We sell robot hands and arm accessories from a catalogue to university and company robotics labs.
Customers now ask for a left hand with three fingers and a thumb that grips everyday objects and feels them.

1. Volume is 300 left hands a year. This is a premium product: performance comes before price.
2. Each fingertip must press with 10 N and the thumb tip with 15 N, in any pose.
3. It must close on handles from 25 mm and bottles up to 75 mm, and carry 2.5 kg hung in the hooked fingers.
4. Open to closed, unloaded, in 2.5 s or less.
5. At most 245 mm from the arm's shoulder to the longest fingertip, a palm no wider than 95 mm, and no more than 800 g.
6. The arm ends in a 38 mm spigot, 8 mm long, above a flat shoulder. It has four M3 threads in its side, a quarter turn apart and 5 mm above the shoulder. A 3 mm dowel stands in the shoulder, 21.75 mm from the centre and halfway between two threads. There is no room for anything of ours behind the shoulder.
7. The arm supplies 24 V, 48 W at most, and RS-485, in one lead through the spigot.
8. No grip may clamp a person's hand with more than 140 N (ISO/TS 15066). A stop or power cut must not drop the load, yet a trapped hand must come free with simple hand tools and no power.
9. A knock that overloads a finger or the thumb must not call for new parts.
10. It must sense how hard and which way an object presses, at the tips and further down each digit. A damaged lead in one digit must not blind the others.
11. Use is indoors and dry.
12. We are a small precision machine shop. Tooling must pay for itself at a few hundred hands a year, and two fitters assemble everything by hand.

# The design

## What 10 N at a fingertip costs

The straight finger is the worst pose. The grip point lies 79 mm from the knuckle and 33 mm from the middle joint. If the middle joint follows the knuckle at up to 1.17 to 1, the drive feels a lever of 79 + 1.17 × 33 = 118 mm. It needs 10 N × 0.118 m = 1.18 N m.

The thumb needs up to 15 N × (86 + 1.03 × 33) mm = 1.8 N m to bend. Pushed sideways at its full reach of 106 mm, it needs 15 N × 0.106 m = 1.6 N m to swing.

The load of 2.5 kg puts 24.5 / 3 = 8.2 N on each finger, if they share it evenly.

## How many drives, and which kind

Nothing may sit behind the arm's shoulder, so tendons to forearm motors are out.

| Choice | Option | At the brief's limits | Result |
|---|---|---|---|
| Number of drives | One for each of nine joints | 9 × 12 V × 0.7 A = 76 W | Over 48 W |
| | One per digit | The thumb bends but cannot swing | Cannot suit both pinch and wrap |
| | Five, with coupled end joints | 42 W | Chosen |
| Kind of drive | 10 mm gearmotor at the knuckle | 1.18 N m at a 4 mm gear radius is 295 N on the teeth | Too much for so small a gear; needs a brake to hold |
| | Linear screw actuator with a crank | 225 N rated; the screw locks itself | Chosen |
| Middle joint | Tendon loop | 0.33 N m at 5 mm radius is 67 N; stretches and needs tensioning | Loses |
| | Rigid bar | 76 N in the straight finger | Chosen |

All five drives are bought micro actuators: 225 N rated, 280 N peak, 7.8 mm/s unloaded, 16 mm stroke. The thumb's bending actuator has a longer tail.

## Three drives side by side in the palm

Each finger has a root fork that guides its actuator. The rod turns a crank pin that lies 6.5 mm behind and 6.5 mm below the knuckle. The lever is 6.5 mm at both ends of the 90° travel and 9.2 mm halfway, so the ends decide: 225 N × 6.5 mm = 1.46 N m against 1.18.

The fingers stand at 26.3 mm pitch and the outer two lean out by 3°. This brings their actuators' tails together, but leaves about 5 mm between the plates that hold them. The palm comes to 86 mm.

The coupling bar runs from the fork to the end segment and crosses the line between the two joints, so both curl the same way. It bows round the sensor's plugs.

Joints turn on hardened pins in flanged bronze bushes, good for 100 MPa. The drive's peak alone puts 280 / (2 × 3 × 3.3) = 14 MPa on a knuckle's pair; the bar's thrust and the grip add to it.

## A thumb that swings and bends

A bracket turns on an upright pin in a notch at the palm's lower corner. An actuator across the lower palm pushes its 11 mm crank, with a lever of at least 7.8 mm: 1.75 N m against 1.6.

The fifth actuator lies inside the thumb's base segment. Its lever is shortest, 9.5 mm, with the thumb spread: 2.14 N m against 1.8. Two bars make the tip follow.

The bracket's bushes are centred 8.5 mm apart. A 15 N load at 106 mm tilts it with 187 N on each, or about 10 MPa.

## Holding on, letting go and giving way

Self-locking screws keep the grip without current, but they also make a finger rigid in a knock. So each finger actuator's tail pin sits in two sprung steel detents. They should hold to 340 N and let go at 380 N, above the drive's 280 N. At a straight fingertip that is 380 × 6.5 / 118 = 21 N. The finger is then clicked home by hand.

The same detents let a person pull a finger open without power. For the thumb's swing, the actuator's tail hangs on an M4 screw that a driver reaches from the wrist. Eight turns draw it 5.6 mm, out of the eye. The thumb's bend is freed by taking off a clip and driving out the anchor pin.

## Feeling through a solid pad

Strain gauges on the frames would give one total force and need delicate bonded wiring. Instead, each of the eight segments has a silicone pad with four magnets over four three-axis Hall chips. No wire enters the pad. The silicone is solid and bedded on the chips, so that it should stay readable under a hard clamp.

## Leads and boards

The controller sits in the back of the palm, and a fused board in the collar takes the arm's plug. Each digit has its own fuse, clock and data lines. A moving lead is held on both sides of its joint, so no plug flexes. At a middle joint it crosses the axis between two short pivot stubs.

## Materials and processes at 300 a year

| Pieces | Material | Process | What it asks of the shape |
|---|---|---|---|
| Collar | Aluminium 6061-T6 | Turned, then drilled and milled | Round, two chuckings |
| Palm frame | Aluminium 6061-T6 | Milled | Most features from front or back |
| Forks, segment frames, cores, pad carriers, swing carrier | Aluminium 7075-T6 | Milled, reamed | Cutter radii in pocket corners |
| Thumb bracket | Stainless 303 | Milled | Plan outline first, then the arm |
| Pivots and pins | Stainless 420 | Turned, hardened, ground | Plain journals |
| Release screw | 42CrMo4 | Turned, slotted, ground | Slot across the head, plain end for grinding |
| Coupling bars | Stainless spring steel 301 | Laser-cut, reamed | Flat |
| Detents | Spring steel | Laser-cut, slot milled | Flat |
| Bushes | Phosphor bronze | Turned, reamed | Flange on one end |
| Shells and covers | PC-ABS | Injection moulded, soft tools | About 1° draft; cover screw holes drilled in a jig |
| Pads, grips, grommet | Silicone | Rubber moulded | Small lips strip from the tool |
| Circuit boards | FR4 | Reflowed | Flat outlines |

## Order of assembly and service

1. Build each finger with its actuator and fork as one unit, and the thumb with its bracket and swing carrier as another.
2. Screw the collar to the palm frame, and the wrist board into the collar.
3. Screw on the fingers, then the thumb.
4. Fit the grommet, the controller and the leads.
5. Close the shells and press in the palm pad.

A finger comes off with two screws once the shells and the controller are off and its leads are free. A fingertip's touch module lifts off after two side screws.

## Check against the brief

| Need | Verdict |
|---|---|
| 10 N and 15 N at the tips | Met on drive force: at the worst pose 181 N for a finger, 190 N for the thumb's bend and 204 N for its swing, against 225 N. The swing has only 21 N left for pin friction, so it is to be tested |
| Handles from 25 mm | Met: closed fingertips stop 20 mm from the palm pad |
| Bottles to 75 mm | To be tested |
| Carry 2.5 kg | Met if shared: 8.2 N, even at a straight tip, asks 8.2 × 118 / 6.5 = 149 N of an actuator that is rated at 225 N. An uneven load is to be tested |
| Close in 2.5 s | Met: the swing is slowest, 15.6 / 7.8 = 2.0 s |
| 245 mm long, 95 mm palm | Met: 220 and 86 mm |
| 800 g | To be weighed: the pieces add up to about 670 g, without the leads and the boards' components |
| Arm interface | Met; one socket in the collar takes the lead with 24 V and RS-485, and the four M3 × 8 screws into the spigot come in the box and are not drawn. They reach 3.5 mm into its threads |
| 48 W | To be tested: 42 W for the drives and 0.7 W for the electronics, at 90% conversion, are 47.4 W |
| 140 N clamp | Missed near the joints and at the thumb. On drive force alone, the heel of a finger's base pad, 12.8 mm from the knuckle, could see 280 × 9.2 / 12.8 = 201 N, so the controller holds the knuckle to 1.79 N m, which still covers 1.18. That is 139.8 N at the heel, with no room for error in the drive's force, so a lower limit is to be worked out. The thumb needs limits by pose too, which are to be worked out. They can't do it alone: 15 N at its tip takes up to 1.8 N m, and that is 157 N at the heel of its base pad, 11.5 mm from the pivot. Pinches nearer the joints are to be tested. There the same torque gives more than 140 N, so guards must keep a person's fingers out; whether the joints still bend fully with them is to be checked. Three fingers on one hand could still add up to 3 × 140 = 420 N, so the controller also keeps the sum of the touch readings below 140 N, with the second limit below the table behind it |
| Grip kept without power | Met by the self-locking screws, which hold 900 N; the detents' 340 N is to be tested |
| Freed by hand | To be tested; the thumb's bend is slow to free, and the swing's release screw lies 27 mm from the wrist's axis, so an arm wider than about 50 mm blocks a straight driver. The thumb must pull open by hand as the fingers do, through the detents in the next row |
| Knocks | Fingers to be tested, and their joints' strength against a sideways knock, which the detents don't relieve, to be worked out; missed for the thumb, which has no detent. Both its drives need detents that hold above their 280 N, the swing's not at its tail, where the palm's wall leaves about 8 mm for a stroke of 15.6 mm; the room for them is to be worked out |
| Touch at tips and below | Sensors on all eight segments; reading at 140 N to be tested |
| One lead blinds one digit | Met for touch, though the second clamp limit stops the drives when a digit goes blind; the five drives share one bus, so a shorted drive lead could still stop them all |
| Dry indoor use | Met; the joint gaps are open, so it is not for wet or dusty work |
| Cost and tooling payback | Not costed: the tools' share and the fitters' hours per hand, at 300 a year, are to be worked out before tools are ordered |

One trade-off remains. Play in the pins leaves an estimated 2 mm of free movement at a straight fingertip until a grip takes it up.

If the controller fails, its own limits fail with it. So a second microcontroller on its board listens to the touch pads, and has its own switch in the drives' 12 V line. It cuts the drives' supply before the pads of the fingers and thumb together read 140 N, and also when a pad stops answering. The drives then stay off until the hand's power is switched off and on, so that they can't close again on a hand that has just come free. Whether the pads feel every clamp is to be tested.

Still missing from the model that follows, and each holds up its release:

- the thumb's detents
- the guards at the joints

design.py (build123d, millimetres) builds the pieces and their assembly, and ends with product, the parts list, where each made piece names the folder of its shop programs. Its other words: bodies: what moves as one, the first standing still; joins: how the copies of a body hold; joints: a tree, each at 0 in the pose drawn; stops: copies that meet at the end of a range; loops: pins that close a linkage; cables: drawn only; order: each copy with the way it comes from, and how far; show: about six seconds of the product at work; stands: false if it is held, hung or bolted down; mounted: what a wall, door or bench holds; part_of: the larger machine; yearly: how many are made in a year; spec: the ratings, loads, sizes and flows of such a product; drives: what moves each axis; tools: tool points with their payload. Part 1 of 3:

FILE: design.py
"""Left tactile robot hand: three fingers and a thumb, nine joints, five linear servo actuators."""

import math
from collections import namedtuple
from functools import cache

from build123d import *


# ---------------------------------------------------------------- fits and standard sizes
PIVOT, PIN, SWING_PIN = 3, 2.5, 4               # hardened pins: main pivots and actuators' tails; links and dowels; the thumb's swing
PLAY, PUSH = 0.03, 0.01                         # every pin runs with so much play, and a clipped pin is ground so much under its size; its ears are reamed so much over it
PIN_EAR, SWING_EAR = PIN - PLAY + PUSH, SWING_PIN - PLAY + PUSH
PRESS, SLIP = 0.02, 0.03                        # bushes and locating dowels are pressed in so tight; a dowel's other hole is so much over
TIGHT = 0.01                                    # hardened pivots, studs and the detents' dowels are pressed in only so tight, or the thin ears and floors would yield; covers and walls shut them in
PIVOT_EAR = PIVOT - PLAY
JOURNAL = PIVOT_EAR + TIGHT                     # what the main pivots are ground to
LEAD_IN, END_PLAY = 0.3, 0.05                   # chamfer at the mouth of each seat; play at each end of a pin
JOINT_PLAY = 0.1                                # at each side of a joint, beside its bush's flange
# Flanged bronze bushes, reamed over their journals by the play and by what the press closes them. They bear 100 MPa; the hardest grip puts 50 on them
Bush = namedtuple("Bush", "journal closes d flange flange_t length")
FLANGE_T = 0.45
FINGER_BUSH, THUMB_BUSH, SWING_BUSH = Bush(JOURNAL, 0.01, 4.5, 6, FLANGE_T, 3.3), Bush(JOURNAL, 0.01, 4.5, 5.6, 1.7, 2.7), Bush(SWING_PIN - PLAY, 0.02, 5.5, 7.5, FLANGE_T, 4.5)
Clip = namedtuple("Clip", "groove d t gap")
CLIPS = dict.fromkeys((PIN, PIVOT), Clip(1.9, 4.5, 0.5, 1.6)) | {SWING_PIN: Clip(3.2, 7, 0.6, 2.7)}       # DIN 6799, by the pin that it holds
PIN_HEAD, TAIL_PIN_HEAD, SWING_PIN_HEAD, PIN_END = (4, 0.8), (5, 0.8), (5.5, 0.8), 0.85      # across and high; a pin's length beyond its clip
SLOT, EYE_W = 3.2, 3                            # clevis slots, and what runs in them
LINK_HALF, RELIEF_R = 3.8, 3.1                  # half the width of a clevis, and the step round its pin's head and clip
TONGUE = 5                                      # half the width of a finger's inner joint members
GAP = TONGUE + FLANGE_T + JOINT_PLAY            # half the gap between the ears that take them
COVER_SCREW, COVER_SCREW_L, COVER_HOLE, COVER_SINK = 1.6, 4, 1.8, 3.4       # ISO 7046 M1.6
M2, M2_HOLE, M3, M3_HOLE, M4 = 2, 2.4, 3, 3.4, 4
TAPPING_PILOT, TAPPING_HOLE = 1.7, 2.4          # for 2.2 mm screws in plastic
DRAFT = 1                                       # degrees
SLOPE = math.tan(math.radians(DRAFT))
# Leads, and the silicone grips that are squeezed into a pocket across a lead's groove
SUPPLY_LEAD, LEAD = 2.2, 1.2
GRIP_POCKET, GRIP_H, GRIP_SQUEEZE, GROOVE = 3.5, 2, 0.3, 1.7

# ---------------------------------------------------------------- axes
KNUCKLE_Y, KNUCKLE_Z = 4.5, 122                 # the middle finger's knuckle
FINGER_PITCH, FINGER_SETBACK, FINGER_LEAN = 26.3, 6, 3
FINGER_RANGE, MID_RANGE = 90, 97
OPEN_STOP = 1                                   # degrees past straight at which knuckle and middle joint meet their stops
FINGER_N, THUMB_N, PALM_N = 10, 15, 140         # rated force at a tip's pad, and the most that a grip may clamp with
# A finger, as (y, z) from its knuckle
MID_JOINT = (1, 46)
CRANK = (-6.5, -6.5)
BAR_ANCHOR = (5.6, -4.2)
TIP_LEVER = (-3.4, -5.7)                        # from the middle joint
# The thumb
SWING_X, SWING_Y = 27, 17.3
SWING_ANGLE, SWING_RANGE = 37, 90
SWING_CRANK, SWING_CRANK_ANGLE, SWING_Z = 11, 225, 38.8
THUMB_OUT, THUMB_OFFSET, THUMB_Z = 23.5, 10.5, 38.5             # its root, from the swing axis
THUMB_RANGE = [-23, 27]
# The thumb, as (outward, up) from its root
THUMB_PIVOT = (1.6, -0.9)
THUMB_ANCHOR = (-13.7, 5.9)
THUMB_BAR_ANCHOR = (-1, 5.5)
THUMB_JOINT = (39.9, 35.8)
THUMB_TIP_TILT = 24.5
THUMB_LEVER = (-6.8, -2.4)                      # from the tip joint, in the tip's own axes

# ---------------------------------------------------------------- linear servo actuator
TAIL, LONG_TAIL = 5.5, 17                       # from the tail eye to the case
CASE_L, CASE_W, TUBE_HALF, GEAR_L = 30, 10, 4, 7
MOTOR_D, MOTOR_UP = 10, 7.5
ROD_D, ROD_L, ROD_FLAT, EYE_R = 4, 32, {TAIL: 8, LONG_TAIL: 7}, 2.5
BOSS_D, BOSS_L, BOOT_D, BOOT_L = 4, 1.8, 2, 2.5
CASE_BACK, BOSS_AT = {TAIL: TUBE_HALF, LONG_TAIL: 8.5}, {TAIL: MOTOR_UP, LONG_TAIL: -5.4}     # the gear housing's side away from the motor, and the boss on the tail's face
TAIL_SCREW_X, TAIL_SCREW_HEAD = 3.4, (1.8, 0.7)
SHOULDER_HALF, SHOULDER_Z = 2.5, (3.6, 9.4)     # the long tail swells between its eye and the bars' studs
BOOT_AT = {TAIL: (-3.4, 8.6), LONG_TAIL: (-3.2, -1.3)}      # its lead is moulded into a boot on that face
# The motor gives 3.4 mN m/A and has 4.4 ohms. Through 42:1 gears at 78% and a 0.6 mm lead at 38%, each mN m pushes with 130 N, and 0.06 A goes in idling:
# the rated force takes 0.57 A (6.8 W in, 4.8 W at the motor's shaft, 6.3 mm/s), the peak is the limit of 0.7 A, and unloaded the rod runs at 7.8 mm/s.
RATED_N, PEAK_N, HOLDING_N, ROD_SPEED = 225, 280, 900, 7.8
SHORT_REACH = 44.8                              # eye to eye with the hand open
TAIL_PIN = (CRANK[0], CRANK[1] - SHORT_REACH)

# ---------------------------------------------------------------- wrist collar
COLLAR_D, COLLAR_SHOWN = 49, 12.2
COLLAR_NECK_D, COLLAR_H, COLLAR_ROOF = 44, 20, 4
COLLAR_BORE = 38.03                             # takes the arm's 38 mm spigot, +0.02 to +0.05
COLLAR_HOLE, COLLAR_HOLE_Z, COLLAR_RECESS, COLLAR_RECESS_DEEP = 3.8, 5, 6, 1
FOOT_SCREWS = [(x, y) for x in (-11.5, 11.5) for y in (-9, 2)]
FOOT_DOWELS = [(-17, -3.5), (17, -3.5)]
WRIST_WINDOW, WRIST_WINDOW_R, WRIST_WINDOW_Y = (13, 7), 2.1, -6
COLLAR_DOWEL, COLLAR_DOWEL_DEEP, COLLAR_DOWEL_R, COLLAR_DOWEL_ANGLE = 3, 6, 21.75, 45       # H7, for the dowel on the arm's shoulder
WRIST_BOARD, WRIST_BOARD_T = (15, 32), 1.6
WRIST_BOARD_SCREWS, ARM_SOCKET_Y = [(0, -13), (0, 13)], 5

# ---------------------------------------------------------------- palm frame
PLATE_BACK, SEAT_Y, PLATE_FRONT, POST_Y, CARRIER_Y = -15, -12, -11, 6.5, -2.5
PLATE_TOP, FOOT_TOP, FOOT_HALF, EAR_T, BLIND, FOOT_TAPPED = 107, 27, 21, 4, 6, 9
PLATE_SIDE = [(FOOT_HALF, COLLAR_H, 0), (29, COLLAR_H, 2), (29, 34, 10), (33.4, 44, 10), (35, 62, 20), (37.5, PLATE_TOP, 3)]
PLATE_WINDOW, PLATE_WINDOW_Z = (17, 14), 37
LIGHTENING, LIGHTENING_AT = (10, 13), [(x, 63) for x in (-22, 0, 22)]
GROMMET_SLOT, GROMMET_Z, GROMMET_LIP, GROMMET_PITCH, GROMMET_SLIT = (16.4, 4.5), 49.8, 1, 2.4, 0.5
GROMMET_BORES = {name: (k - 2.5) * GROMMET_PITCH for k, name in enumerate(("ring", "swing", "middle", "index", "thumb", "thumb touch"))}
SIDE_POSTS, SIDE_POST, SIDE_POST_Y = [(33.7, 45.5), (36.4, 80), (37.5, 101)], (2.6, 6), 4      # they back the side shell: outer face and height; section; front
CARRIER_PAD, CARRIER_SCREW_X, CARRIER_SCREW_UP = (9, 20), 14, 7.6
POST_D, POSTS, FOOT_POSTS = 5.5, [(x, z) for x in (-12.7, 12.7) for z in (85.5, 97.5)], [(-16.5, 23.8), (16.5, 23.8)]
UPPER_SHELL_SCREWS, LOWER_SHELL_SCREWS = [(-12.8, 103), (12.8, 103)], [(-25.5, 23.5), (25.5, 23.5)]
BOARD, BOARD_T, BOARD_Z, BOARD_Y = (56, 44), 1.6, 75, -18
BOARD_SCREWS = [(x, BOARD_Z + z) for x in (-12, 12) for z in (-9, 11)]
BOARD_BOSS, BOARD_HOLE, BOARD_CORNER = 5, 2.2, 2
DRIVE_SOCKETS = {"ring": -23, "swing": -14.9, "supply": -4.7, "middle": 5.6, "thumb": 14, "index": 23}     # x along the board's lower edge
FRAME_GRIPS, FRAME_GRIP_Z, FRAME_GRIP_Y = {"index": 31.5, "middle": 6, "ring": -19.5}, 103.5, -20.2       # bosses that hold the fingers' leads, and the floor of their grooves
SIDE_SOCKETS, TOP_SOCKETS_Z = {"index": (22.3, 92.5), "thumb": (24.6, 83.5)}, 94.8      # two touch sockets face the thumb's side; the others lie under their grips

# ---------------------------------------------------------------- knuckle fork, (y, z) from the knuckle
FORK_HALF, FORK_BACK, FORK_FLOOR, FORK_END = 7, SEAT_Y - KNUCKLE_Y, -12.8, -43
FORK_SCREWS, FORK_DOWEL = (-17, -39), -28
EAR_R, LOBE_R, CLEVIS_R, HUB_R, CRANK_R = 3.1, 2.4, 3.2, 4.2, 2.6       # round a pivot, a bar's pin, the release screw, a bush and a crank pin
HEEL = (-14, CRANK[1] - CRANK_R + 1, 1)         # the base frame's heel lands on the end of the fork's floor
LEDGE = CRANK[1] - CRANK_R + HEEL[0] * math.tan(math.radians(OPEN_STOP))
FORK_SIDE = [(0, 0, EAR_R), (FORK_FLOOR + 0.4, LEDGE + 6.1, -6.1), (FORK_BACK + 1, LEDGE - 1, 1), (FORK_BACK, FORK_END, 0), (-11, FORK_END + 2, 2), (0, -26, -9), (*BAR_ANCHOR, LOBE_R)]
KNUCKLE_HEAD = (4, 1.4)                         # the pivot's head lies between the fork and the base cover
# Each actuator's tail pin is held between a rail and a sprung tooth, in a detent on each side of the fork. At 300 N/mm they keep it seated to 340 N, and let it go at 380, either way:
# that is 22 N at a straight finger's pad, 1.4 times the drive's peak and 0.4 of what its screw holds. The pin then slides, and is clicked home by hand.
DETENT_T, DETENT_DOWELS = 2, [(-14.5, z) for z in (-22.5, -33.5)]
DETENT_PRELOAD, DETENT_RAMP, DETENT_CREST_R = 0.55, 10, 1                       # the tooth is drawn so far into the pin; angle of its lead-ins
DETENT_FLANKS = (45, 32)                        # of its notch, below and above the pin: a grip bears on the lower flank, and pries the spring open
DETENT_TOP, DETENT_ROOT, DETENT_END = -15, -23, TAIL_PIN[1] - 14.5              # its end lets the finger be pulled right open
DETENT_SPRING, DETENT_RAIL = (8, 1.8, 1.5), (4.8, 1.5)                          # depth at the root, the notch and the end; at the second dowel and the end

# ---------------------------------------------------------------- finger base segment, (y, z) from the knuckle
FRAME_HALF, FRAME_FACE, FRAME_FLOOR, FRAME_BACK = 8.5, 4, 2, -3.4
WALLS_FROM, CHANNEL_FROM, TONGUE_END = 5.2, 13.6, 15
LAND_FROM, LAND_END, LAND_Y = 34, 39, 0.15      # a land across the channel holds the tip's lead, and stops the tip's toe
KNUCKLE_GRIP, KNUCKLE_GRIP_SLANT = (5.3, -2, 11), 18        # the floor of its pocket; the lead slants out to its lane beside the fork
LAND_GRIP = (0, 0.8, 36.4)
STUB_D, STUB_END = 3.5, 1.75                    # the middle joint turns on two stubs, and the lead crosses its axis between them
BRIDGE_Y, BRIDGE_FROM = -4.6, 1
BASE_SCREWS, BASE_SCREW_X = [(-0.4, 6.8), (-0.2, 41.6)], [10.5, 10.1]
BASE_PAD_Z = 25.8
BAR_W, BAR_EYE_R, BAR_KNEES, BAR_BEND_R = 3, 2.2, [(5, 0), (13, -4.3), (24, -4.3)], 9         # the bar bows round the sensor's plugs
BASE_EDGE, BASE_FLAT, BASE_WALL, BASE_INSIDE = 3.8, -15.3, 1.3, 8.6
# z, half width, where the side wall begins, crest, half the back, its crown, fullness and knee of the flank
BASE_ROWS = [(-3, 10.1, -3.4, -18.4, 7.4, 0.8, 0.8, -11), (6, 10.7, -3.6, -18, 7.2, 0.8, 0.75, -11), (20, 11, -3.9, -16.8, 6.6, 0.7, 0.7, -10.5),
             (30, 10.7, -3.9, -15.4, 5.9, 0.7, 0.7, -10), (41, 10.3, -3.7, -13.9, 5.2, 0.6, 0.7, -9), (54, 9.8, -3.5, -12, 4.6, 0.5, 0.7, -8)]
BASE_BOTTOM = -0.6
BASE_TOP = [(-40, 52.2, 0), (-11, 51.2, 4), (-6.5, 48.9, 6), (BASE_EDGE, 48.7, 2.2)]

# ---------------------------------------------------------------- end segment, (y, z) from its joint
CORE_HALF, CORE_BACK, CORE_FACE, CORE_CHAMFER = 7.25, -3.5, 1.7, 0.8
SLEEVE_PLAY = 0.25                              # the cover slides over the core with so much a side, and closes in on it only at its screws
CORE_SHOULDER, CORE_END, CORE_SLOT_END, THUMB_BOSS_R = 4.8, 43, 12, 3.3
CORE_GRIP = (0, CORE_FACE - GRIP_H, 15.2)
TOE = (-2.1, -8.7, 1.1)
PRONGS_FROM, PRONG_GAP, PRONG_HOLE = 19, 4.7, 1.7        # the core forks round the pad's carrier
NECK_END, NECK_LIP, NECK_CROWN = 24, 2.2, 0.25  # the sleeve below the pad: where it ends, and how its face stands on its side walls
TIP_SCREW, TIP_SCREW_X, TIP_SCREW_L = (-0.7, 29.2), 9.7, 8
TIP_PAD_AT, TIP_PAD_TILT = (1.5, 38), 9         # the middle of the face under the pad, which falls toward the nose
GRIP_POINT = -4                                 # along that face, under the pad's crest: where the rated force acts
# The pad's carrier, (x, along) on that face
PAD_CARRIER_T, PAD_CARRIER_SIDE, PAD_CARRIER_WINDOW = 2, [(7.1, -13.4, 1.5), (7.1, 11.2, 5.2)], (-6.3, 7.2)
KEEL_L, KEEL_DEEP, KEEL_GAP = 3.8, 5.3, 1.6     # two lugs under it take the screws, and the lead runs between them
TIP_ROOM_END = 49.6
# As BASE_ROWS, then where the side walls end
TIP_ROWS = [(2, 9.7, -3, -13.6, 4.7, 0.5, 0.9, -8, 1.2), (6, 9.5, -3, -13.5, 4.6, 0.5, 0.9, -8, 1.2), (13, 8.8, -3, -13.1, 4.4, 0.5, 0.95, -8, 1.2), (20, 8.8, -3.4, -12.3, 4.4, 0.5, 0.9, -7.8, 1.3),
            (27, 9.6, -4.3, -11.1, 4.9, 0.6, 0.55, -7.4, 4.2), (34, 9.6, -4.2, -9.6, 5.7, 0.8, 0.55, -6.7, 5), (42, 9.1, -4, -7.4, 6.4, 1, 0.55, -5.4, 5), (46.5, 8.4, -3.8, -6.2, 6.2, 1, 0.55, -4.6, 5),
            (49, 7.3, -3.6, -5.3, 5.4, 0.7, 0.55, -4.2, 5), (50.3, 6.4, -3.1, -4.4, 4.7, 0.5, 0.55, -3.5, 5), (51.7, 4.2, -1, -1.8, 3, 0.3, 0.55, -1.3, 5)]
TIP_ROOM_ROWS = [(1, 7.85, -3.6, -12.6, 4.2, 0.5, 0.92, -7.6), (13, 7.7, -3.6, -11.9, 3.8, 0.5, 0.88, -7.4), (20, 7.61, -3.6, -11.1, 3.7, 0.5, 0.8, -7.1), (24.5, 7.52, -3.6, -10.3, 3.8, 0.6, 0.66, -6.8),
                 (29, 7.3, -3.6, -9.5, 4.1, 0.7, 0.58, -6.5), (34, 7.52, -3.7, -8.4, 4.9, 0.8, 0.55, -6.1), (44.8, 7.5, -3.7, -5.4, 5.5, 0.6, 0.55, -4.4), (47.4, 6.7, -3.3, -4.7, 5, 0.5, 0.55, -3.8), (49.8, 4.7, -2.6, -3.6, 3.4, 0.4, 0.55, -3)]
TIP_BOTTOM = [(-20, 6.2, 0), (-12.3, 6, 4), (-7.5, 4.1, 6), (-3.4, 3.8, 2), (-0.6, 4.8, 2)]
THUMB_TIP_BOTTOM = [(-20, 11, 0), (-6, 4.4, 4), (-2.4, 4.4, 2), (-0.6, 4.9, 2)]
NECK_BEVEL = [(2.2, 7.2, 0), (10, 19, 0)]
TIP_SEAM = [(4.3, NECK_END), (4.4, 33), (3.8, 41), (1.8, 46.8), (-1.4, 52.6)]
TIP_PAD_ROWS = [(23, 9.2, 4.5, 8.2, 7.6, 0.5, 0.9, 6), (28, 9.5, 4.5, 8.2, 7.8, 0.5, 0.9, 6), (34, 9.5, 4.5, 8.1, 7.8, 0.5, 0.9, 6), (41, 9, 3.9, 7.3, 7.3, 0.5, 0.9, 5.4),
                (46, 8.4, 2.3, 5.4, 6.7, 0.5, 0.9, 3.6), (49.5, 7.2, 0.5, 2.9, 5.6, 0.5, 0.9, 1.4), (51.4, 5.2, -0.6, 0.9, 3.9, 0.4, 0.9, -0.1), (52.2, 2.4, -1, -0.2, 1.7, 0.3, 0.9, -0.8)]
TIP_PAD_NOSE = 26                               # where the pad's slanted end reaches its crest
THUMB_LUG = [(-10.5, 3.1, 1.5), (-9.2, -0.6, 2.6), (*THUMB_LEVER, 2.6)]

# ---------------------------------------------------------------- touch modules
SENSOR, SENSOR_T, SENSOR_CORNER, SENSOR_SUNK = (11, 20.6), 0.8, 4, 1.2
WINDOW_W, SENSOR_WINDOW = 8.4, (-7, 8.2)        # the opening for the plugs: across, and from and to along the board
TAXELS = [(0, -8.2), (-2.5, 0), (2.5, 0), (0, 8.2)]      # the last lies under a fingertip's nose
SENSOR_SOCKETS, PLUG_L, PLUG_DEEP = (-1, 4.6), 3.2, 2.5  # along the board; a lead leaves its plug so far from there, and so far under the pad's face
CHIP_ROOM, LEG_ROOM, CAPACITOR_OFFSET = (2.2, 3.4, 1.5), (4.1, 4.6, 0.5), 2.3      # width, length and top: over a chip's body, and over its legs and capacitor
MAGNET_D, MAGNET_H, MAGNET_LIP, MAGNET_UP = 2, 0.5, 0.3, 2.1
PAD, PAD_H, PAD_R = (16.4, 26), 3.8, 2.8
PALM_PAD, PALM_PAD_H, PALM_PAD_Z, PALM_PAD_Y = (54, 22), 2.5, 94, 16.5
PALM_PEGS, PEG_D, PEG_BARB, PEG_NECK = [(x, y) for x in (-19, -7, 7, 19) for y in (-6, 6)], 3, 0.4, 2
PLINTH_RIM, PLINTH_LIP, PLINTH_H, PLINTH_DRAFT = 1.4, 0.6, 4, 20      # the palm cover rises under its pad, toward the closed fingertips

# ---------------------------------------------------------------- thumb, (outward, up) from its root
THUMB_HALF, THUMB_GAP, THUMB_TONGUE, THUMB_ROOF = 10, 7.2, 5.4, SENSOR_SUNK + GRIP_H
THUMB_HEEL_R, THUMB_CHAMFER = 3.8, 0.5          # round the base pivot; on the edges of the frame and of the covers
THUMB_TOP, THUMB_SLOPE = (10.9, 37.7), 24.5     # the middle of its pad, and the slope of that face
THUMB_ROOT = [(-6.6, -1), (-3.9, 30.9)]
THUMB_NOSE = 16.3                               # along the top face to its far corner
THUMB_ROOT_WALL, THUMB_ROOT_ROOM, THUMB_CHANNEL_FROM = -2.8, 29, -14.5
THUMB_WINDOW = [(THUMB_GAP, 20.5, 4), (4.6, 25.6, 2)]
THUMB_SCREWS = [(5.3, 18.1), (31.3, 29.9)]
THUMB_SKIN, THUMB_COVER_WALL, BELLY_FROM = 11.5, 1.5, 3.1
BELLY_SEAM = 0.1                                # each cover stops so short of the middle, so that it seats on the frame
BAND_H, BAND_HALF, BAND_END = 0.6, 8.4, 29      # the raised band along the belly
# outward, lowest point, height over which the side rounds in
THUMB_ROWS = [(-9, -7.1, 2.6), (1, -7.3, 2.6), (10, -6, 4.5), (21, -2.8, 10), (33, 2.2, 14), (40, 10, 16), (47, 19.6, 17), (56, 33, 17)]
THUMB_COVER_EDGE = [(-6.8, -8.1, 7), (-4.1, 24, 1.5), (31.2, 40.4, 1.5), (35.6, 38.6, 4), (41.4, 38.8, 3), (44.2, 32.4, 5), (58, 26, 0)]
THUMB_BAR_W, THUMB_BAR_T = 4, 1.5
# The touch lead enters beside the base pivot, in a groove under the inner cover, and dives through the wall
WALL_GROOVE, WALL_BEND_R, WALL_SLOT, WALL_SLOT_END = [(-8, 3), (1.6, 4.7), (1.6, 15)], 4.3, [(1.6, 14), (0.8, 24)], 1 - THUMB_GAP
WALL_GRIP, ROOF_GRIP = 4.4, (11.4, -1.7)        # along that groove; along the pad's face, and out of it
TIE_AT, TIE_ANGLE, TIE_HOLE, TIE_EAR_R = 5.1, 150, 2.2, 2.4     # a tie holds both of the thumb's leads to an ear on the bracket's hub
TIE_BAND, TIE_HEAD, TIED_Z = (1.8, 0.8), (3.2, 2.4), {"thumb": 44.5, "thumb touch": 43.3}
RELEASE_HEAD, RELEASE_SLOT, RELEASE_NECK, RELEASE_WAY = (5.5, 2), (1.2, 1.1), (3, 1.5), 4.6     # the swing actuator's tail screw, and the driver's way to it
STUD_HOLE, STUD_GRIP = 2, 3.5
ANCHOR_R, ANCHOR_RELIEF = 3.2, 3.6
ANCHOR_HEAD, ANCHOR_RING = (4.4, 1.6), (5.6, 0.4)           # across and high: the anchor pin's head stands on a ring
BRACKET_Z, BRACKET_BACK, BRACKET_SLOT_Y, BRACKET_SLOT_Z = (32.3, 45.3), 3.9, -4.9, 2.6
BLOCK_HALF, BLOCK_END, BLOCK_FACET, BLOCK_CORNER = 6.2, -8.8, 1.4, 1.5       # the bracket's block is wider than its arm
BRACKET_ARM = [(-7, 1.8, 8), (*THUMB_PIVOT, 2.8), (*THUMB_BAR_ANCHOR, LOBE_R), (-7.4, 3.3, -3.2), (*THUMB_ANCHOR, ANCHOR_R)]
CARRIER_FRONT, SWING_HUB_R, LUG_R, LUG_T = 2, 4.8, 4, 2.8
CARRIER_GAP = (BRACKET_Z[0] - FLANGE_T - JOINT_PLAY, BRACKET_Z[1] + FLANGE_T + JOINT_PLAY)
CARRIER_HALF = (CARRIER_GAP[1] - CARRIER_GAP[0]) / 2 + LUG_T

# ---------------------------------------------------------------- palm shells
SEAM_Y, SEAM_GAP, SHELL_WALL, SHELL_FLOOR = POST_Y, 0.15, 2, 1.8
PALM_ROWS = [(8, 30.9, -1, -28.3, 26.6, 0.8, 0.98, -13), (30, 36.5, -1, -30.3, 27.6, 0.9, 0.98, -14), (48, 40, -1, -31.9, 28, 1.1, 0.98, -14), (66, 42.2, -1, -32.6, 28.4, 1.3, 0.98, -13),
             (84, 43, -1, -30.8, 31.4, 1.3, 0.98, -12), (100, 43, -1, -28, 34.2, 1.3, 0.98, -13), (114, 42.8, -1, -25.1, 36.8, 1.5, 0.98, -15), (130, 42.6, -1, -21.2, 38.4, 1.5, 0.98, -14)]
HOOD_ROWS = [(106, 48, -4, -35.8, 44, 3.6, 0.98, -24), (114, 43.4, -4, -28, 41, 3.2, 0.98, -19), (122, 38.7, -4, -20.2, 36.5, 3, 0.98, -13.5), (130, 31, -4, -12.4, 29, 2.6, 0.98, -8)]
HOOD_TOP = [(SEAM_Y, 111.8, 0), (1.5, 112, 8), (-12.2, 120.4, 6), (-15.7, 129, 0)]
BACK_EDGE = [(-13, 30), (-11.6, 48), (-8.8, 67), (-7, 84), (-7.6, 94), (-11.2, 101), (-18, 109.3), (-24.4, 117.6), (-29, 123.6)]
RECESS_SIDE, RECESS_FLOOR = [(22.2, 111.2, 2.5), (27.4, 120, 0)], [(-24.5, 111), (-23.2, 117)]
SCOOP_Y, SCOOP_TILT, SCOOP_OPEN = -24.9, 4, 5   # its floor at z = 0, that floor's tilt, and the height of its funnel
SCOOP_FOOT, SCOOP_MOUTH = (21.6, 21.8, 46, 60.2), (30, 33.5, 46, 71.5)      # half width at the wrist and at the shoulder, height of the shoulder and of the top
PANEL_T, PANEL_BEVEL, PANEL_SCREWS, PANEL_BOSS, PANEL_BOSS_L = 2.2, (1.2, 1.4), (27, 46), 4.4, 4.9    # its screws and bosses
LUG_W, LUG_DEEP, LUG_TOP, SHELL_BOSS, SHELL_PILOTS = 6, 2, 109.5, 4.6, (8.5, 12.5)
LUG_RIB, LUG_RIB_FRONT, SIDE_RIB, SIDE_TAB, SIDE_PLAY = 1.5, -11.5, 1.4, 2.2, 0.1
# The palm's face
FRONT_ROWS = [(8, 30.9, 7, 25.4, 24, 0.5, 0.98, 11), (30, 36.5, 7, 26, 30, 0.5, 0.98, 14), (43, 39.1, 7, 25.8, 33, 0.5, 0.98, 15), (50, 40.3, 7, 22.4, 36.6, 0.5, 0.98, 15), (57, 41.2, 7, 18.6, 38, 0.5, 0.98, 13),
              (66, 42.2, 7, 16.2, 38, 0.5, 0.98, 11), (84, 43, 7, 14.7, 37, 0.3, 0.98, 9), (100, 43, 7, 14.6, 37, 0.3, 0.98, 9), (114, 42.8, 7, 14.4, 37, 0.3, 0.98, 9)]
FRONT_TOP = [(SEAM_Y, 111.6), (16, 109)]
THUMB_NOTCH = (17, 27.6, 50)                    # inner edge in x, bottom, top
FRONT_BOSS, FRONT_BOSS_BORE, FRONT_BOSS_FLOOR = 6.6, 4.4, 2

FAR = 200                                       # well outside every piece


# ================================================================ drawing aids
def belt(*circles):
    """The face that a belt encloses, led anticlockwise round circles (u, v, r). A negative r is a hollow, 0 a corner."""
    spans = []
    for (u0, v0, r0), (u1, v1, r1) in zip(circles, circles[1:] + circles[:1]):
        heading = math.atan2(v1 - v0, u1 - u0) - math.asin((r1 - r0) / math.hypot(u1 - u0, v1 - v0))
        left = Vector(-math.sin(heading), math.cos(heading))
        spans.append((Vector(u0, v0) - left * r0, Vector(u1, v1) - left * r1))
    edges = []
    for (a, b), (c, _) in zip(spans, spans[1:] + spans[:1]):
        edges.append(Edge.make_line(a, b))
        if (c - b).length > 1e-6:
            edges.append(Edge.make_tangent_arc(b, (b - a).normalized(), c))
    return Face(Wire(edges))


def eased(before, corner, after):
    """The belt circle that rounds a polygon's corner (u, v, r)."""
    at, r = Vector(*corner[:2]), corner[2]
    a, b = (Vector(*before[:2]) - at).normalized(), (Vector(*after[:2]) - at).normalized()
    if not r:
        return corner
    centre = at + (a + b).normalized() * (r / math.sin(math.acos(a.dot(b)) / 2))
    return centre.X, centre.Y, math.copysign(r, b.cross(a).Z)


def rounded(*corners):
    """A polygon whose corners (u, v, r) are rounded, each by its own radius."""
    if sum(a[0] * b[1] - b[0] * a[1] for a, b in zip(corners, corners[1:] + corners[:1])) < 0:
        corners = corners[::-1]
    return belt(*(eased(corners[k - 1], c, corners[(k + 1) % len(corners)]) for k, c in enumerate(corners)))


def traced(*runs):
    """A face from runs joined by lines: a point is a corner, a list of points a spline."""
    runs = [run if isinstance(run, list) else [run] for run in runs]
    edges = []
    for run, following in zip(runs, runs[1:] + runs[:1]):
        if len(run) > 1:
            edges.append(Edge.make_spline([Vector(*p[:2]) for p in run]))
        if math.dist(run[-1][:2], following[0][:2]) > 1e-6:
            edges.append(Edge.make_line(run[-1][:2], following[0][:2]))
    return Face(Wire(edges))


def both_sides(half):
    """The right half of an outline, followed by its mirror image."""
    return [*half, *((-p[0], *p[1:]) for p in reversed(half) if p[0])]


def across(profile, x0, x1=None):
    """A (y, z) profile drawn out along x, from x0 to x1 or to both sides."""
    x0, x1 = (-x0, x0) if x1 is None else (x0, x1)
    return Solid.extrude(Plane.YZ.offset(x0) * profile, (x1 - x0, 0, 0))


def at_y(y):
    """The (x, z) plane at that y. It faces the back of the hand."""
    return Plane.XZ.offset(-y)


def seat(at, d, half, mouths=()):
    """A reamed hole along x through (y, z), with a lead-in at each of the faces x = mouths (or at both ends)."""
    hole = Solid.make_cylinder(d / 2, 2 * half + 2, Plane((-half - 1, *at), z_dir=(1, 0, 0)))
    cones = [Solid.make_cone(d / 2 + LEAD_IN, d / 2 - 0.1, LEAD_IN + 0.1, Plane((x, *at), z_dir=(-x, 0, 0))) for x in mouths or (-half, half)]
    return hole.fuse(*cones)


def reliefs(at, half=LINK_HALF, r=RELIEF_R):
    """Steps a lobe in on both sides, round the head and the clip of its pin through (y, z)."""
    return Compound([Solid.make_cylinder(r, 15, Plane((side * half, *at), z_dir=(side, 0, 0))) for side in (1, -1)])


def upright(solid, x, y, z):
    """What was drawn along x, stood along z at that place."""
    return Pos(x, y, z) * Rot(0, 90, 0) * solid


def post(x, z, y0, y1, d, taper=DRAFT):
    """A round boss or hole along y, of diameter d at y0, that widens by its draft toward y1."""
    length, base = abs(y1 - y0), Plane((x, y0, z), z_dir=(0, y1 - y0, 0))
    return Solid.make_cone(d / 2, d / 2 + length * math.tan(math.radians(taper)), length, base) if taper else Solid.make_cylinder(d / 2, length, base)


def grip_seat(floor, before=0, after=0, deep=8):
    """A lead grip's pocket on that floor, and the lead's groove so far before and after it along the floor's x."""
    with BuildPart() as pocket:
        with BuildSketch(floor):
            Circle(GRIP_POCKET / 2)
            if before:
                with Locations(((after - before) / 2, 0)):
                    Rectangle(before + after, GROOVE)
        extrude(amount=deep)
    return pocket.part


def sunk_hole(at, x):
    """A cover screw's countersunk hole through (y, z), from the skin at x toward the middle."""
    inward = Plane((x + math.copysign(0.5, x), *at), z_dir=(-x, 0, 0))
    sink = (COVER_SINK - COVER_HOLE) / 2 + 0.5
    return Solid.make_cone(COVER_HOLE / 2 + sink, COVER_HOLE / 2, sink, inward).fuse(Solid.make_cylinder(COVER_HOLE / 2, 4, inward))


def even(rows, count):
    """Rows at even steps, on curves that pass through the given ones and never overshoot them."""
    steps = [math.hypot(b[0] - a[0], b[1] - a[1]) for a, b in zip(rows, rows[1:])]
    rates = [[(v - u) / h for u, v in zip(a, b)] for a, b, h in zip(rows, rows[1:], steps)]
    slopes = [rates[0], *([2 * p * q / (p + q) if p * q > 0 else 0 for p, q in zip(a, b)] for a, b in zip(rates, rates[1:])), rates[-1]]
    out = []
    for i in range(count):
        s, k = i * sum(steps) / (count - 1), 0
        while k < len(steps) - 1 and s > steps[k]:
            s, k = s - steps[k], k + 1
        t, h = s / steps[k], steps[k]
        out.append([(1 + 2 * t) * (1 - t) ** 2 * a + t * (1 - t) ** 2 * h * p + t * t * (3 - 2 * t) * b + t * t * (t - 1) * h * q
                    for a, b, p, q in zip(rows[k], rows[k + 1], slopes[k], slopes[k + 1])])
    return out


def saddle(z, half, wall, crest, back, crown, full, knee, foot, blend, lip=0):
    """A cover's section at height z: a crowned back, blended shoulders, bowed flanks, and drafted side walls down to y = foot.
    With a lip, a crowned face closes it so far beyond the foot."""
    way = math.copysign(1, foot - crest)
    top, shoulder = Vector(0, crest - way * crown * (1 - blend) / (1 + blend), z), Vector(back, crest + way * crown, z)
    bow = Vector(back + full * (half - back), knee, z)
    a, b = shoulder + (top - shoulder) * blend, shoulder + (bow - shoulder) * 2 * blend
    c, d = Vector(half, wall, z), Vector(half + SLOPE * abs(foot - wall), foot, z)
    flip = lambda p: Vector(-p.X, p.Y, p.Z)
    runs = [(d, c), (c, bow, b), (b, shoulder, a)]
    runs = [*runs, (a, top, flip(a)), *([flip(p) for p in reversed(run)] for run in reversed(runs))]
    corner, e = Vector(d.X, foot + lip - NECK_CROWN * 5 / 3, z), Vector(0.75 * d.X, foot + lip - NECK_CROWN, z)
    runs += [(flip(d), flip(corner), flip(e)), (flip(e), Vector(0, foot + lip + NECK_CROWN, z), e), (e, corner, d)] if lip else [(flip(d), d)]
    return Wire([Edge.make_bezier(*run) if len(run) > 2 else Edge.make_line(*run) for run in runs])


def skin(rows, foot, blend=0.15, count=15):
    """The solid lofted along z through saddle sections."""
    return Solid.make_loft([saddle(*row, foot, blend) for row in even(rows, count)])


def inside(rows, wall, half=None):
    """The rows of the room inside a cover of that wall; with half, its side walls stand at that constant distance."""
    out = []
    for z, w, y, crest, back, crown, full, knee in rows:
        way, w = math.copysign(1, y - crest), half or w - wall
        out.append((z, w, y + way * wall * 0.3, crest + way * wall, min(back - wall * 0.6, w - 1.5), crown, full, knee + way * wall * 0.5))
    return out


def turned(point, degrees):
    c, s = math.cos(math.radians(degrees)), math.sin(math.radians(degrees))
    return point[0] * c - point[1] * s, point[0] * s + point[1] * c


def plus(a, b):
    return a[0] + b[0], a[1] + b[1]


def toward(a, b):
    """The place of a link whose z runs from a to b, both (y, z)."""
    return Pos(0, *a) * Rot(-math.degrees(math.atan2(b[0] - a[0], b[1] - a[1])), 0, 0)


# ================================================================ places
FINGERS = {"index": Pos(FINGER_PITCH, KNUCKLE_Y, KNUCKLE_Z - FINGER_SETBACK) * Rot(0, FINGER_LEAN, 0),
           "middle": Pos(0, KNUCKLE_Y, KNUCKLE_Z),
           "ring": Pos(-FINGER_PITCH, KNUCKLE_Y, KNUCKLE_Z - FINGER_SETBACK) * Rot(0, -FINGER_LEAN, 0)}
BRACKET = Pos(SWING_X, SWING_Y, 0) * Rot(0, 0, SWING_ANGLE - 90)        # its y runs out along the thumb
THUMB_ON_BRACKET = Pos(THUMB_OFFSET, THUMB_OUT, THUMB_Z)
THUMB = BRACKET * THUMB_ON_BRACKET
THUMB_TIP = THUMB * Pos(0, *THUMB_JOINT) * Rot(-THUMB_TIP_TILT, 0, 0) * Rot(0, 0, 180)
TIPS = [place * Pos(0, *MID_JOINT) for place in FINGERS.values()] + [THUMB_TIP]
BAR_END = plus(MID_JOINT, TIP_LEVER)
THUMB_BAR_END = plus(THUMB_JOINT, turned((-THUMB_LEVER[0], THUMB_LEVER[1]), -THUMB_TIP_TILT))
SWING_ROD_PIN = plus((SWING_X, SWING_Y), turned((SWING_CRANK, 0), SWING_CRANK_ANGLE))
BRACKET_CRANK = turned((SWING_CRANK, 0), SWING_CRANK_ANGLE - SWING_ANGLE + 90)
SWING_TAIL_PIN = plus(SWING_ROD_PIN, (-SHORT_REACH, 0))
SWING_DRIVE = Plane((*SWING_TAIL_PIN, SWING_Z), x_dir=(0, 0, -1), z_dir=Vector(*SWING_ROD_PIN) - Vector(*SWING_TAIL_PIN)).location
# The faces that carry a touch module: z out of the face, y along the segment
BASE_FACE = Plane((0, FRAME_FACE, BASE_PAD_Z), x_dir=(-1, 0, 0), z_dir=(0, 1, 0))
TIP_FACE = Plane((0, *TIP_PAD_AT), x_dir=(-1, 0, 0), z_dir=(0, *turned((1, 0), TIP_PAD_TILT)))
THUMB_FACE = Plane((0, *THUMB_TOP), x_dir=(1, 0, 0), z_dir=(0, *turned((0, 1), THUMB_SLOPE)))
KEEL_SCREW = turned((TIP_SCREW[1] - TIP_PAD_AT[1], TIP_SCREW[0] - TIP_PAD_AT[0]), TIP_PAD_TILT)       # along a fingertip's face, and out of it
SCOOP = Plane((0, SCOOP_Y, 0), x_dir=(1, 0, 0), z_dir=(0, *turned((-1, 0), SCOOP_TILT)))
# The floors of the lead grips' pockets: x along the lead, z out of the pocket
FRAME_SEATS = {name: Plane((x, FRAME_GRIP_Y, FRAME_GRIP_Z), x_dir=(0, 0, 1), z_dir=(0, -1, 0)) for name, x in FRAME_GRIPS.items()}
KNUCKLE_SEAT = Plane(KNUCKLE_GRIP, x_dir=Vector(0, 0, 1).rotate(Axis.Y, -KNUCKLE_GRIP_SLANT), z_dir=(0, -1, 0))
LAND_SEAT, CORE_SEAT = (Plane(at, x_dir=(0, 0, 1), z_dir=(0, 1, 0)) for at in (LAND_GRIP, CORE_GRIP))
WALL_ENTRY = Plane((GRIP_H - THUMB_HALF, *WALL_GROOVE[0]), x_dir=Vector(0, *WALL_GROOVE[1]) - Vector(0, *WALL_GROOVE[0]), z_dir=(-1, 0, 0))
WALL_SEAT = Plane(WALL_ENTRY.location * Pos(WALL_GRIP, 0, 0))
ROOF_SEAT = Plane(THUMB_FACE.location * Pos(0, *ROOF_GRIP) * Rot(180, 0, -90))
TIE_EAR = turned((TIE_AT, 0), TIE_ANGLE)
TIE = BRACKET * Pos(*TIE_EAR) * Rot(0, 0, TIE_ANGLE)        # its x runs out from the swing axis
CARRIER_SCREWS = [(x, SWING_Z + z) for x in (-CARRIER_SCREW_X, CARRIER_SCREW_X) for z in (-CARRIER_SCREW_UP, CARRIER_SCREW_UP)]
CARRIER_DOWELS = [(x, SWING_Z) for x in (-CARRIER_SCREW_X, CARRIER_SCREW_X)]


def on_fork(z):
    """(x, z) on the palm frame of the point at z along each knuckle fork."""
    return [(p.X, p.Z) for p in ((place * Pos(0, 0, z)).position for place in FINGERS.values())]


# ================================================================ wrist and palm
def make_wrist_collar():
    ceiling, bore, rim, neck = COLLAR_H - COLLAR_ROOF, COLLAR_BORE / 2, COLLAR_D / 2, COLLAR_NECK_D / 2
    with BuildPart() as collar:
        with BuildSketch(Plane.XZ):
            Polygon((0, ceiling), (bore, ceiling), (bore, 0.5), (bore + 0.5, 0), (rim - 0.4, 0), (rim, 0.4), (rim, COLLAR_SHOWN),
                    (neck, COLLAR_SHOWN), (neck, COLLAR_H - 0.5), (neck - 0.5, COLLAR_H), (0, COLLAR_H), align=None)
        revolve(axis=Axis.Z)
        for angle in range(0, 360, 90):
            with Locations(Rot(0, 0, angle) * Pos(rim, 0, COLLAR_HOLE_Z) * Rot(0, 90, 0)):
                CounterBoreHole(COLLAR_HOLE / 2, COLLAR_RECESS / 2, COLLAR_RECESS_DEEP, depth=rim - bore + 1)
        for spots, d in ((FOOT_SCREWS, M3_HOLE), (WRIST_BOARD_SCREWS, M2), (FOOT_DOWELS, PIN - PRESS)):
            with Locations([(x, y, COLLAR_H) for x, y in spots]):
                Hole(d / 2, COLLAR_ROOF)
        with BuildSketch(Plane.XY.offset(COLLAR_H)), Locations((0, WRIST_WINDOW_Y)):
            RectangleRounded(*WRIST_WINDOW, WRIST_WINDOW_R)
        extrude(amount=-COLLAR_ROOF, mode=Mode.SUBTRACT)
        with Locations(Pos(*turned((COLLAR_DOWEL_R, 0), COLLAR_DOWEL_ANGLE)) * Rot(180, 0, 0)):
            CounterSinkHole(COLLAR_DOWEL / 2, COLLAR_DOWEL / 2 + LEAD_IN, COLLAR_DOWEL_DEEP, 90)
    return collar.part

def make_palm_frame():
    """The chassis: seats for the three knuckle forks, pads for the swing carrier, posts behind the palm's pad and the side shell, a foot for the collar"""
    with BuildPart() as frame:
        extrude(at_y(PLATE_BACK) * rounded(*both_sides(PLATE_SIDE[1:])), PLATE_FRONT - PLATE_BACK, dir=(0, 1, 0))
        with BuildSketch(at_y(PLATE_FRONT)), Locations((0, (COLLAR_H + FOOT_TOP) / 2)):
            RectangleRounded(2 * PLATE_SIDE[1][0], FOOT_TOP - COLLAR_H, PLATE_SIDE[1][2])
        extrude(amount=-EAR_T)
        with BuildSketch(at_y(PLATE_FRONT)):
            with Locations((0, (COLLAR_H + FOOT_TOP) / 2)):
                Rectangle(2 * FOOT_HALF, FOOT_TOP - COLLAR_H)
            with Locations(POSTS):
                Circle(POST_D / 2)
        extrude(amount=PLATE_FRONT - POST_Y)
        with BuildSketch(at_y(PLATE_FRONT)):
            with Locations([(x, (FOOT_TOP + SWING_Z + CARRIER_PAD[1] / 2) / 2) for x, _ in CARRIER_DOWELS]):
                Rectangle(CARRIER_PAD[0], SWING_Z + CARRIER_PAD[1] / 2 - FOOT_TOP)
        extrude(amount=PLATE_FRONT - CARRIER_Y)
        with BuildSketch(at_y(PLATE_BACK)), Locations(both_sides([(x - SIDE_POST[0] / 2, z) for x, z in SIDE_POSTS])):
            RectangleRounded(*SIDE_POST, 0.8)
        extrude(amount=PLATE_BACK - SIDE_POST_Y)
        with BuildSketch(at_y(PLATE_BACK)), Locations(BOARD_SCREWS):
            Circle(BOARD_BOSS / 2)
        extrude(amount=PLATE_BACK - BOARD_Y)
        with BuildSketch(at_y(PLATE_BACK)), Locations([(x, FRAME_GRIP_Z) for x in FRAME_GRIPS.values()]):
            Circle(POST_D / 2)
        extrude(amount=PLATE_BACK - FRAME_GRIP_Y + GRIP_H)
        add([grip_seat(floor, POST_D, POST_D) for floor in FRAME_SEATS.values()], mode=Mode.SUBTRACT)
        # seats for the forks, and room behind the ears for the side shell's lugs
        for place in FINGERS.values():
            with BuildSketch(Plane(place * at_y(FORK_BACK).location)), Locations((0, FORK_END / 2)):
                RectangleRounded(2 * (FORK_HALF + DETENT_T) + 0.2, 3 - FORK_END, 3.1)
            extrude(amount=SEAT_Y - PLATE_FRONT, mode=Mode.SUBTRACT)
        with BuildSketch(at_y(PLATE_BACK)), Locations([(x + math.copysign(3.5, x), z - 3.5) for x, z in LOWER_SHELL_SCREWS]):
            RectangleRounded(14, 14, 3.1)
        extrude(amount=PLATE_BACK - PLATE_FRONT, mode=Mode.SUBTRACT)
        with BuildSketch(at_y(PLATE_BACK)):
            with Locations((0, PLATE_WINDOW_Z)):
                RectangleRounded(*PLATE_WINDOW, 3.1)
            with Locations(LIGHTENING_AT):
                RectangleRounded(*LIGHTENING, 3.1)
            with Locations((0, GROMMET_Z)):
                SlotOverall(*GROMMET_SLOT)
        extrude(amount=PLATE_BACK - PLATE_FRONT, mode=Mode.SUBTRACT)
        for spots, y, d, deep in ((on_fork(FORK_SCREWS[0]) + on_fork(FORK_SCREWS[1]), SEAT_Y, M2_HOLE, 3), (on_fork(FORK_DOWEL), SEAT_Y, PIN - PRESS, 3),
                                  (UPPER_SHELL_SCREWS, PLATE_FRONT, TAPPING_HOLE, 4), (LOWER_SHELL_SCREWS, PLATE_FRONT + EAR_T, TAPPING_HOLE, EAR_T),
                                  (POSTS + FOOT_POSTS, POST_Y, M2, BLIND), (CARRIER_SCREWS, CARRIER_Y, M2, BLIND), (CARRIER_DOWELS, CARRIER_Y, PIN - PRESS, 14),
                                  (BOARD_SCREWS, BOARD_Y + BLIND, M2, BLIND)):
            add([post(x, z, y, y - deep, d, 0) for x, z in spots], mode=Mode.SUBTRACT)
        for spots, d, deep in ((FOOT_SCREWS, M3, FOOT_TAPPED), (FOOT_DOWELS, PIN + SLIP, BLIND)):
            with Locations([Pos(x, y, COLLAR_H) * Rot(180, 0, 0) for x, y in spots]):
                Hole(d / 2, deep)
        # the foot is open to the front over the supply plug, so that a finger reaches its latch
        with Locations((0, PLATE_FRONT, COLLAR_H)):
            Box(PLATE_WINDOW[0], FAR, FOOT_TOP - COLLAR_H, align=(Align.CENTER, Align.MIN, Align.MIN), mode=Mode.SUBTRACT)
    return frame.part


def make_swing_carrier():
    """Carries the thumb's swing pin and the swing actuator's tail"""
    low, high = CARRIER_GAP
    left, right = -CARRIER_SCREW_X - 5, CARRIER_SCREW_X + 4
    with BuildPart() as carrier:
        arm = belt((left, CARRIER_Y, 0), (SWING_X - 3, CARRIER_Y + 4, 4), (SWING_X, SWING_Y, LUG_R), (right - 2.5, CARRIER_FRONT + 4.1, -4.1), (left, CARRIER_FRONT, 0))
        extrude(Plane.XY.offset(SWING_Z) * arm, CARRIER_HALF, both=True)
        with Locations((0, CARRIER_FRONT, low)):
            Box(FAR, FAR, high - low, align=(Align.CENTER, Align.MIN, Align.MIN), mode=Mode.SUBTRACT)
        tail = belt((SWING_TAIL_PIN[0] - CLEVIS_R + 2, CARRIER_Y + 2, 2), (0, CARRIER_Y, 0), (0, CARRIER_FRONT, 0), (left - 0.5, CARRIER_FRONT + 2.1, -2.1), (*SWING_TAIL_PIN, CLEVIS_R))
        extrude(Plane.XY.offset(SWING_Z - CARRIER_HALF) * tail, CARRIER_HALF + LINK_HALF)
        with Locations((0, SWING_TAIL_PIN[1] - EYE_R - 1, SWING_Z)):
            Box(FAR, FAR, SLOT, align=(Align.CENTER, Align.MIN, Align.CENTER), mode=Mode.SUBTRACT)
        add([upright(seat((0, 0), SWING_EAR, CARRIER_HALF), SWING_X, SWING_Y, SWING_Z), upright(seat((0, 0), PIVOT, LINK_HALF), *SWING_TAIL_PIN, SWING_Z)], mode=Mode.SUBTRACT)
        with Locations((*SWING_TAIL_PIN, SWING_Z)):
            Cylinder(M4 / 2, CARRIER_HALF, align=(Align.CENTER, Align.CENTER, Align.MAX), mode=Mode.SUBTRACT)
        for spots, d in ((CARRIER_SCREWS, M2_HOLE), (CARRIER_DOWELS, PIN + SLIP)):
            add([post(x, z, CARRIER_Y, CARRIER_FRONT, d, 0) for x, z in spots], mode=Mode.SUBTRACT)
    return carrier.part


# ================================================================ palm shells
def above(z, way, slope=0.6):
    """All above a floor at z on the seam, which rises by its draft toward the back (way -1) or the palm (1)."""
    rise = 50 * math.tan(math.radians(slope))
    return across(traced((SEAM_Y - 50 * way, z - rise), (SEAM_Y + 50 * way, z + rise), (SEAM_Y + 50 * way, FAR), (SEAM_Y - 50 * way, FAR)), 60)


@cache
def palm_skin(wall=0):
    """The back and sides of the palm; with a wall, the room inside them."""
    if wall:
        return skin(inside(PALM_ROWS, wall), SEAM_Y + 2, 0.12) & above(COLLAR_SHOWN + SHELL_FLOOR, -1)
    return skin(PALM_ROWS, SEAM_Y + 1, 0.12) & above(COLLAR_SHOWN, -1)


@cache
def hood_chamfer(wall=0):
    """What the knuckle rim's slope takes off the palm, or off its room."""
    rows = [(z - wall * 0.7, *rest) for z, *rest in (inside(HOOD_ROWS, wall * 0.75) if wall else HOOD_ROWS)]
    return Solid.make_box(120, 50, 40, Plane((-60, -40, HOOD_ROWS[0][0] + 1))) - skin(rows, SEAM_Y + 5, 0.2, 7)


def back_window(gap=0):
    """The part of the palm that the back shell covers."""
    edge = [(y - gap, z) for y, z in BACK_EDGE]
    return across(traced((edge[0][0], -30), edge, (-70, edge[-1][1]), (-70, -30)), 90)


def wrist_opening():
    """The collar's way through the floors of the shells."""
    r = COLLAR_NECK_D / 2 + 0.2
    return Solid.extrude(belt((0, 0, r), (r + 10 * SLOPE, 10, 0), (-r - 10 * SLOPE, 10, 0)), (0, 0, COLLAR_H))


def scoop_outline(sizes, lift, grow=0):
    """An arch on the scoop's floor, or lifted off it."""
    foot, half, shoulder, top = sizes[0] + grow, sizes[1] + grow, sizes[2], sizes[3] + grow
    edges = [Edge.make_line((-foot, 0), (foot, 0))]
    for way in (1, -1):
        edges += [Edge.make_line((way * foot, 0), (way * half, shoulder)),
                  Edge.make_bezier((way * half, shoulder), (way * half, top - 0.5), (way * (half - 4), top), (0, top))]
    return SCOOP.offset(lift) * Face(Wire(edges))


def scoop(wall=0):
    """The hollow round the raised panel; with a wall, the bulge that it makes inside."""
    return Solid.make_loft([scoop_outline(SCOOP_FOOT, -wall, wall * 0.3).outer_wire(), scoop_outline(SCOOP_MOUTH, SCOOP_OPEN - wall, wall * 0.3).outer_wire()], ruled=True)


def panel_back(z):
    return SCOOP_Y - z * math.tan(math.radians(SCOOP_TILT))


def top_recess(wall=0):
    """The shallow step below the knuckle rim; with a wall, the bulge that it makes inside."""
    (y0, z0), (y1, z1) = RECESS_FLOOR
    floor = Plane((0, y0, z0), x_dir=(1, 0, 0), z_dir=(0, z0 - z1, y1 - y0)).offset(-wall)
    return Solid.extrude(floor * Pos(0, -z0) * rounded(*both_sides([(x + wall, z - wall, r) for x, z, r in RECESS_SIDE])), (0, -5, -1))


@cache
def back_shell_skin():
    return palm_skin() - scoop() - top_recess()


def panel_sockets():
    """Pockets that take the panel's bosses, each with its screw's hole."""
    return [post(0, z, panel_back(z) + PANEL_BOSS_L, panel_back(z) - 2, PANEL_BOSS + 0.3).fuse(post(0, z, panel_back(z) + PANEL_BOSS_L + 1.2, panel_back(z), TAPPING_HOLE)) for z in PANEL_SCREWS]


@cache
def back_shell_room():
    with BuildPart() as room:
        add(palm_skin(SHELL_WALL))
        add([scoop(SHELL_WALL - 0.2), top_recess(SHELL_WALL - 0.4)], mode=Mode.SUBTRACT)
        add([post(0, z, panel_back(z) + PANEL_BOSS_L + 1.2, panel_back(z), PANEL_BOSS + 2.6) for z in PANEL_SCREWS], mode=Mode.SUBTRACT)
        for spots, y, deep in zip((UPPER_SHELL_SCREWS, LOWER_SHELL_SCREWS), (PLATE_BACK - LUG_DEEP, BACK_EDGE[0][0]), SHELL_PILOTS):
            add([post(x, z, y, -35, SHELL_BOSS, 0.6) for x, z in spots], mode=Mode.SUBTRACT)
            add([post(x, z, y - deep, y + 0.5, TAPPING_PILOT, 0.5) for x, z in spots])
    return room.part


def make_back_shell():
    with BuildPart() as shell:
        add(back_shell_skin())
        add(back_window(SEAM_GAP), mode=Mode.INTERSECT)
        add([back_shell_room(), wrist_opening(), *panel_sockets()], mode=Mode.SUBTRACT)
    return shell.part


@cache
def panel_plate():
    with BuildPart() as panel:
        up, inward = PANEL_BEVEL
        loft([scoop_outline(SCOOP_FOOT, 0, -0.15), scoop_outline(SCOOP_FOOT, PANEL_T - up, -0.3), scoop_outline(SCOOP_FOOT, PANEL_T, -0.3 - inward)], ruled=True)
        add(above(COLLAR_SHOWN, -1), mode=Mode.INTERSECT)
    return panel.part


def panel_bosses():
    return [post(0, z, panel_back(z) + PANEL_BOSS_L, panel_back(z) - 0.5, PANEL_BOSS) for z in PANEL_SCREWS]


def panel_pilots():
    return [post(0, z, panel_back(z) - 0.9, panel_back(z) + PANEL_BOSS_L + 0.5, TAPPING_PILOT, 0.5) for z in PANEL_SCREWS]


def make_back_panel():
    with BuildPart() as panel:
        add([panel_plate(), *panel_bosses()])
        add(panel_pilots(), mode=Mode.SUBTRACT)
    return panel.part


def side_shell_open():
    """All in front of the side shell's seam and above its top edge."""
    return across(rounded((SEAM_Y, -30, 0), *HOOD_TOP, (HOOD_TOP[-1][0], 170, 0), (50, 170, 0), (50, -30, 0)), 90)


@cache
def side_shell_skin():
    return palm_skin() - hood_chamfer()


def side_shell_lugs():
    """Four lugs that the back shell's screws clamp to the frame"""
    r = LUG_W / 2
    upper = [at_y(PLATE_BACK) * belt((x, z, r), (x + r, LUG_TOP, 0), (x - r, LUG_TOP, 0)) for x, z in UPPER_SHELL_SCREWS]
    lower = [at_y(PLATE_FRONT) * Pos(x, z) * Rot(0, 0, 180 * (x < 0)) * belt((0, 0, r), (12, -r, 0), (12, r, 0)) for x, z in LOWER_SHELL_SCREWS]
    blanks = [Solid.extrude(outline, (0, -LUG_DEEP, 0)) for outline in upper + lower]
    blanks[:2] = [lug + (Solid.extrude(outline, (0, -2 * LUG_DEEP, 0)) - back_window()) for lug, outline in zip(blanks, upper)]       # filled out to the window's edge
    return [lug - post(x, z, -20, -10, TAPPING_HOLE, 0) for lug, (x, z) in zip(blanks, UPPER_SHELL_SCREWS + LOWER_SHELL_SCREWS)]


@cache
def side_shell_room():
    """The room inside the side shell, with two ribs that each upper lug hangs on."""
    outline = lambda y, deep: at_y(y) * Pos(0, PLATE_TOP + 15.3) * Wire.make_rect(LUG_RIB + deep * SLOPE, 30 + deep * SLOPE)
    rib = Solid.make_loft([outline(LUG_RIB_FRONT, 0), outline(LUG_RIB_FRONT - 16, 16)]) - across(traced((LUG_RIB_FRONT, LUG_TOP + 2), (PLATE_BACK - 1, 130), (0, 130)), 5)
    return palm_skin(SHELL_WALL) - hood_chamfer(SHELL_WALL) - [Pos(x + side * (LUG_W - LUG_RIB - 0.4) / 2, 0, 0) * rib for x, _ in UPPER_SHELL_SCREWS for side in (1, -1)]
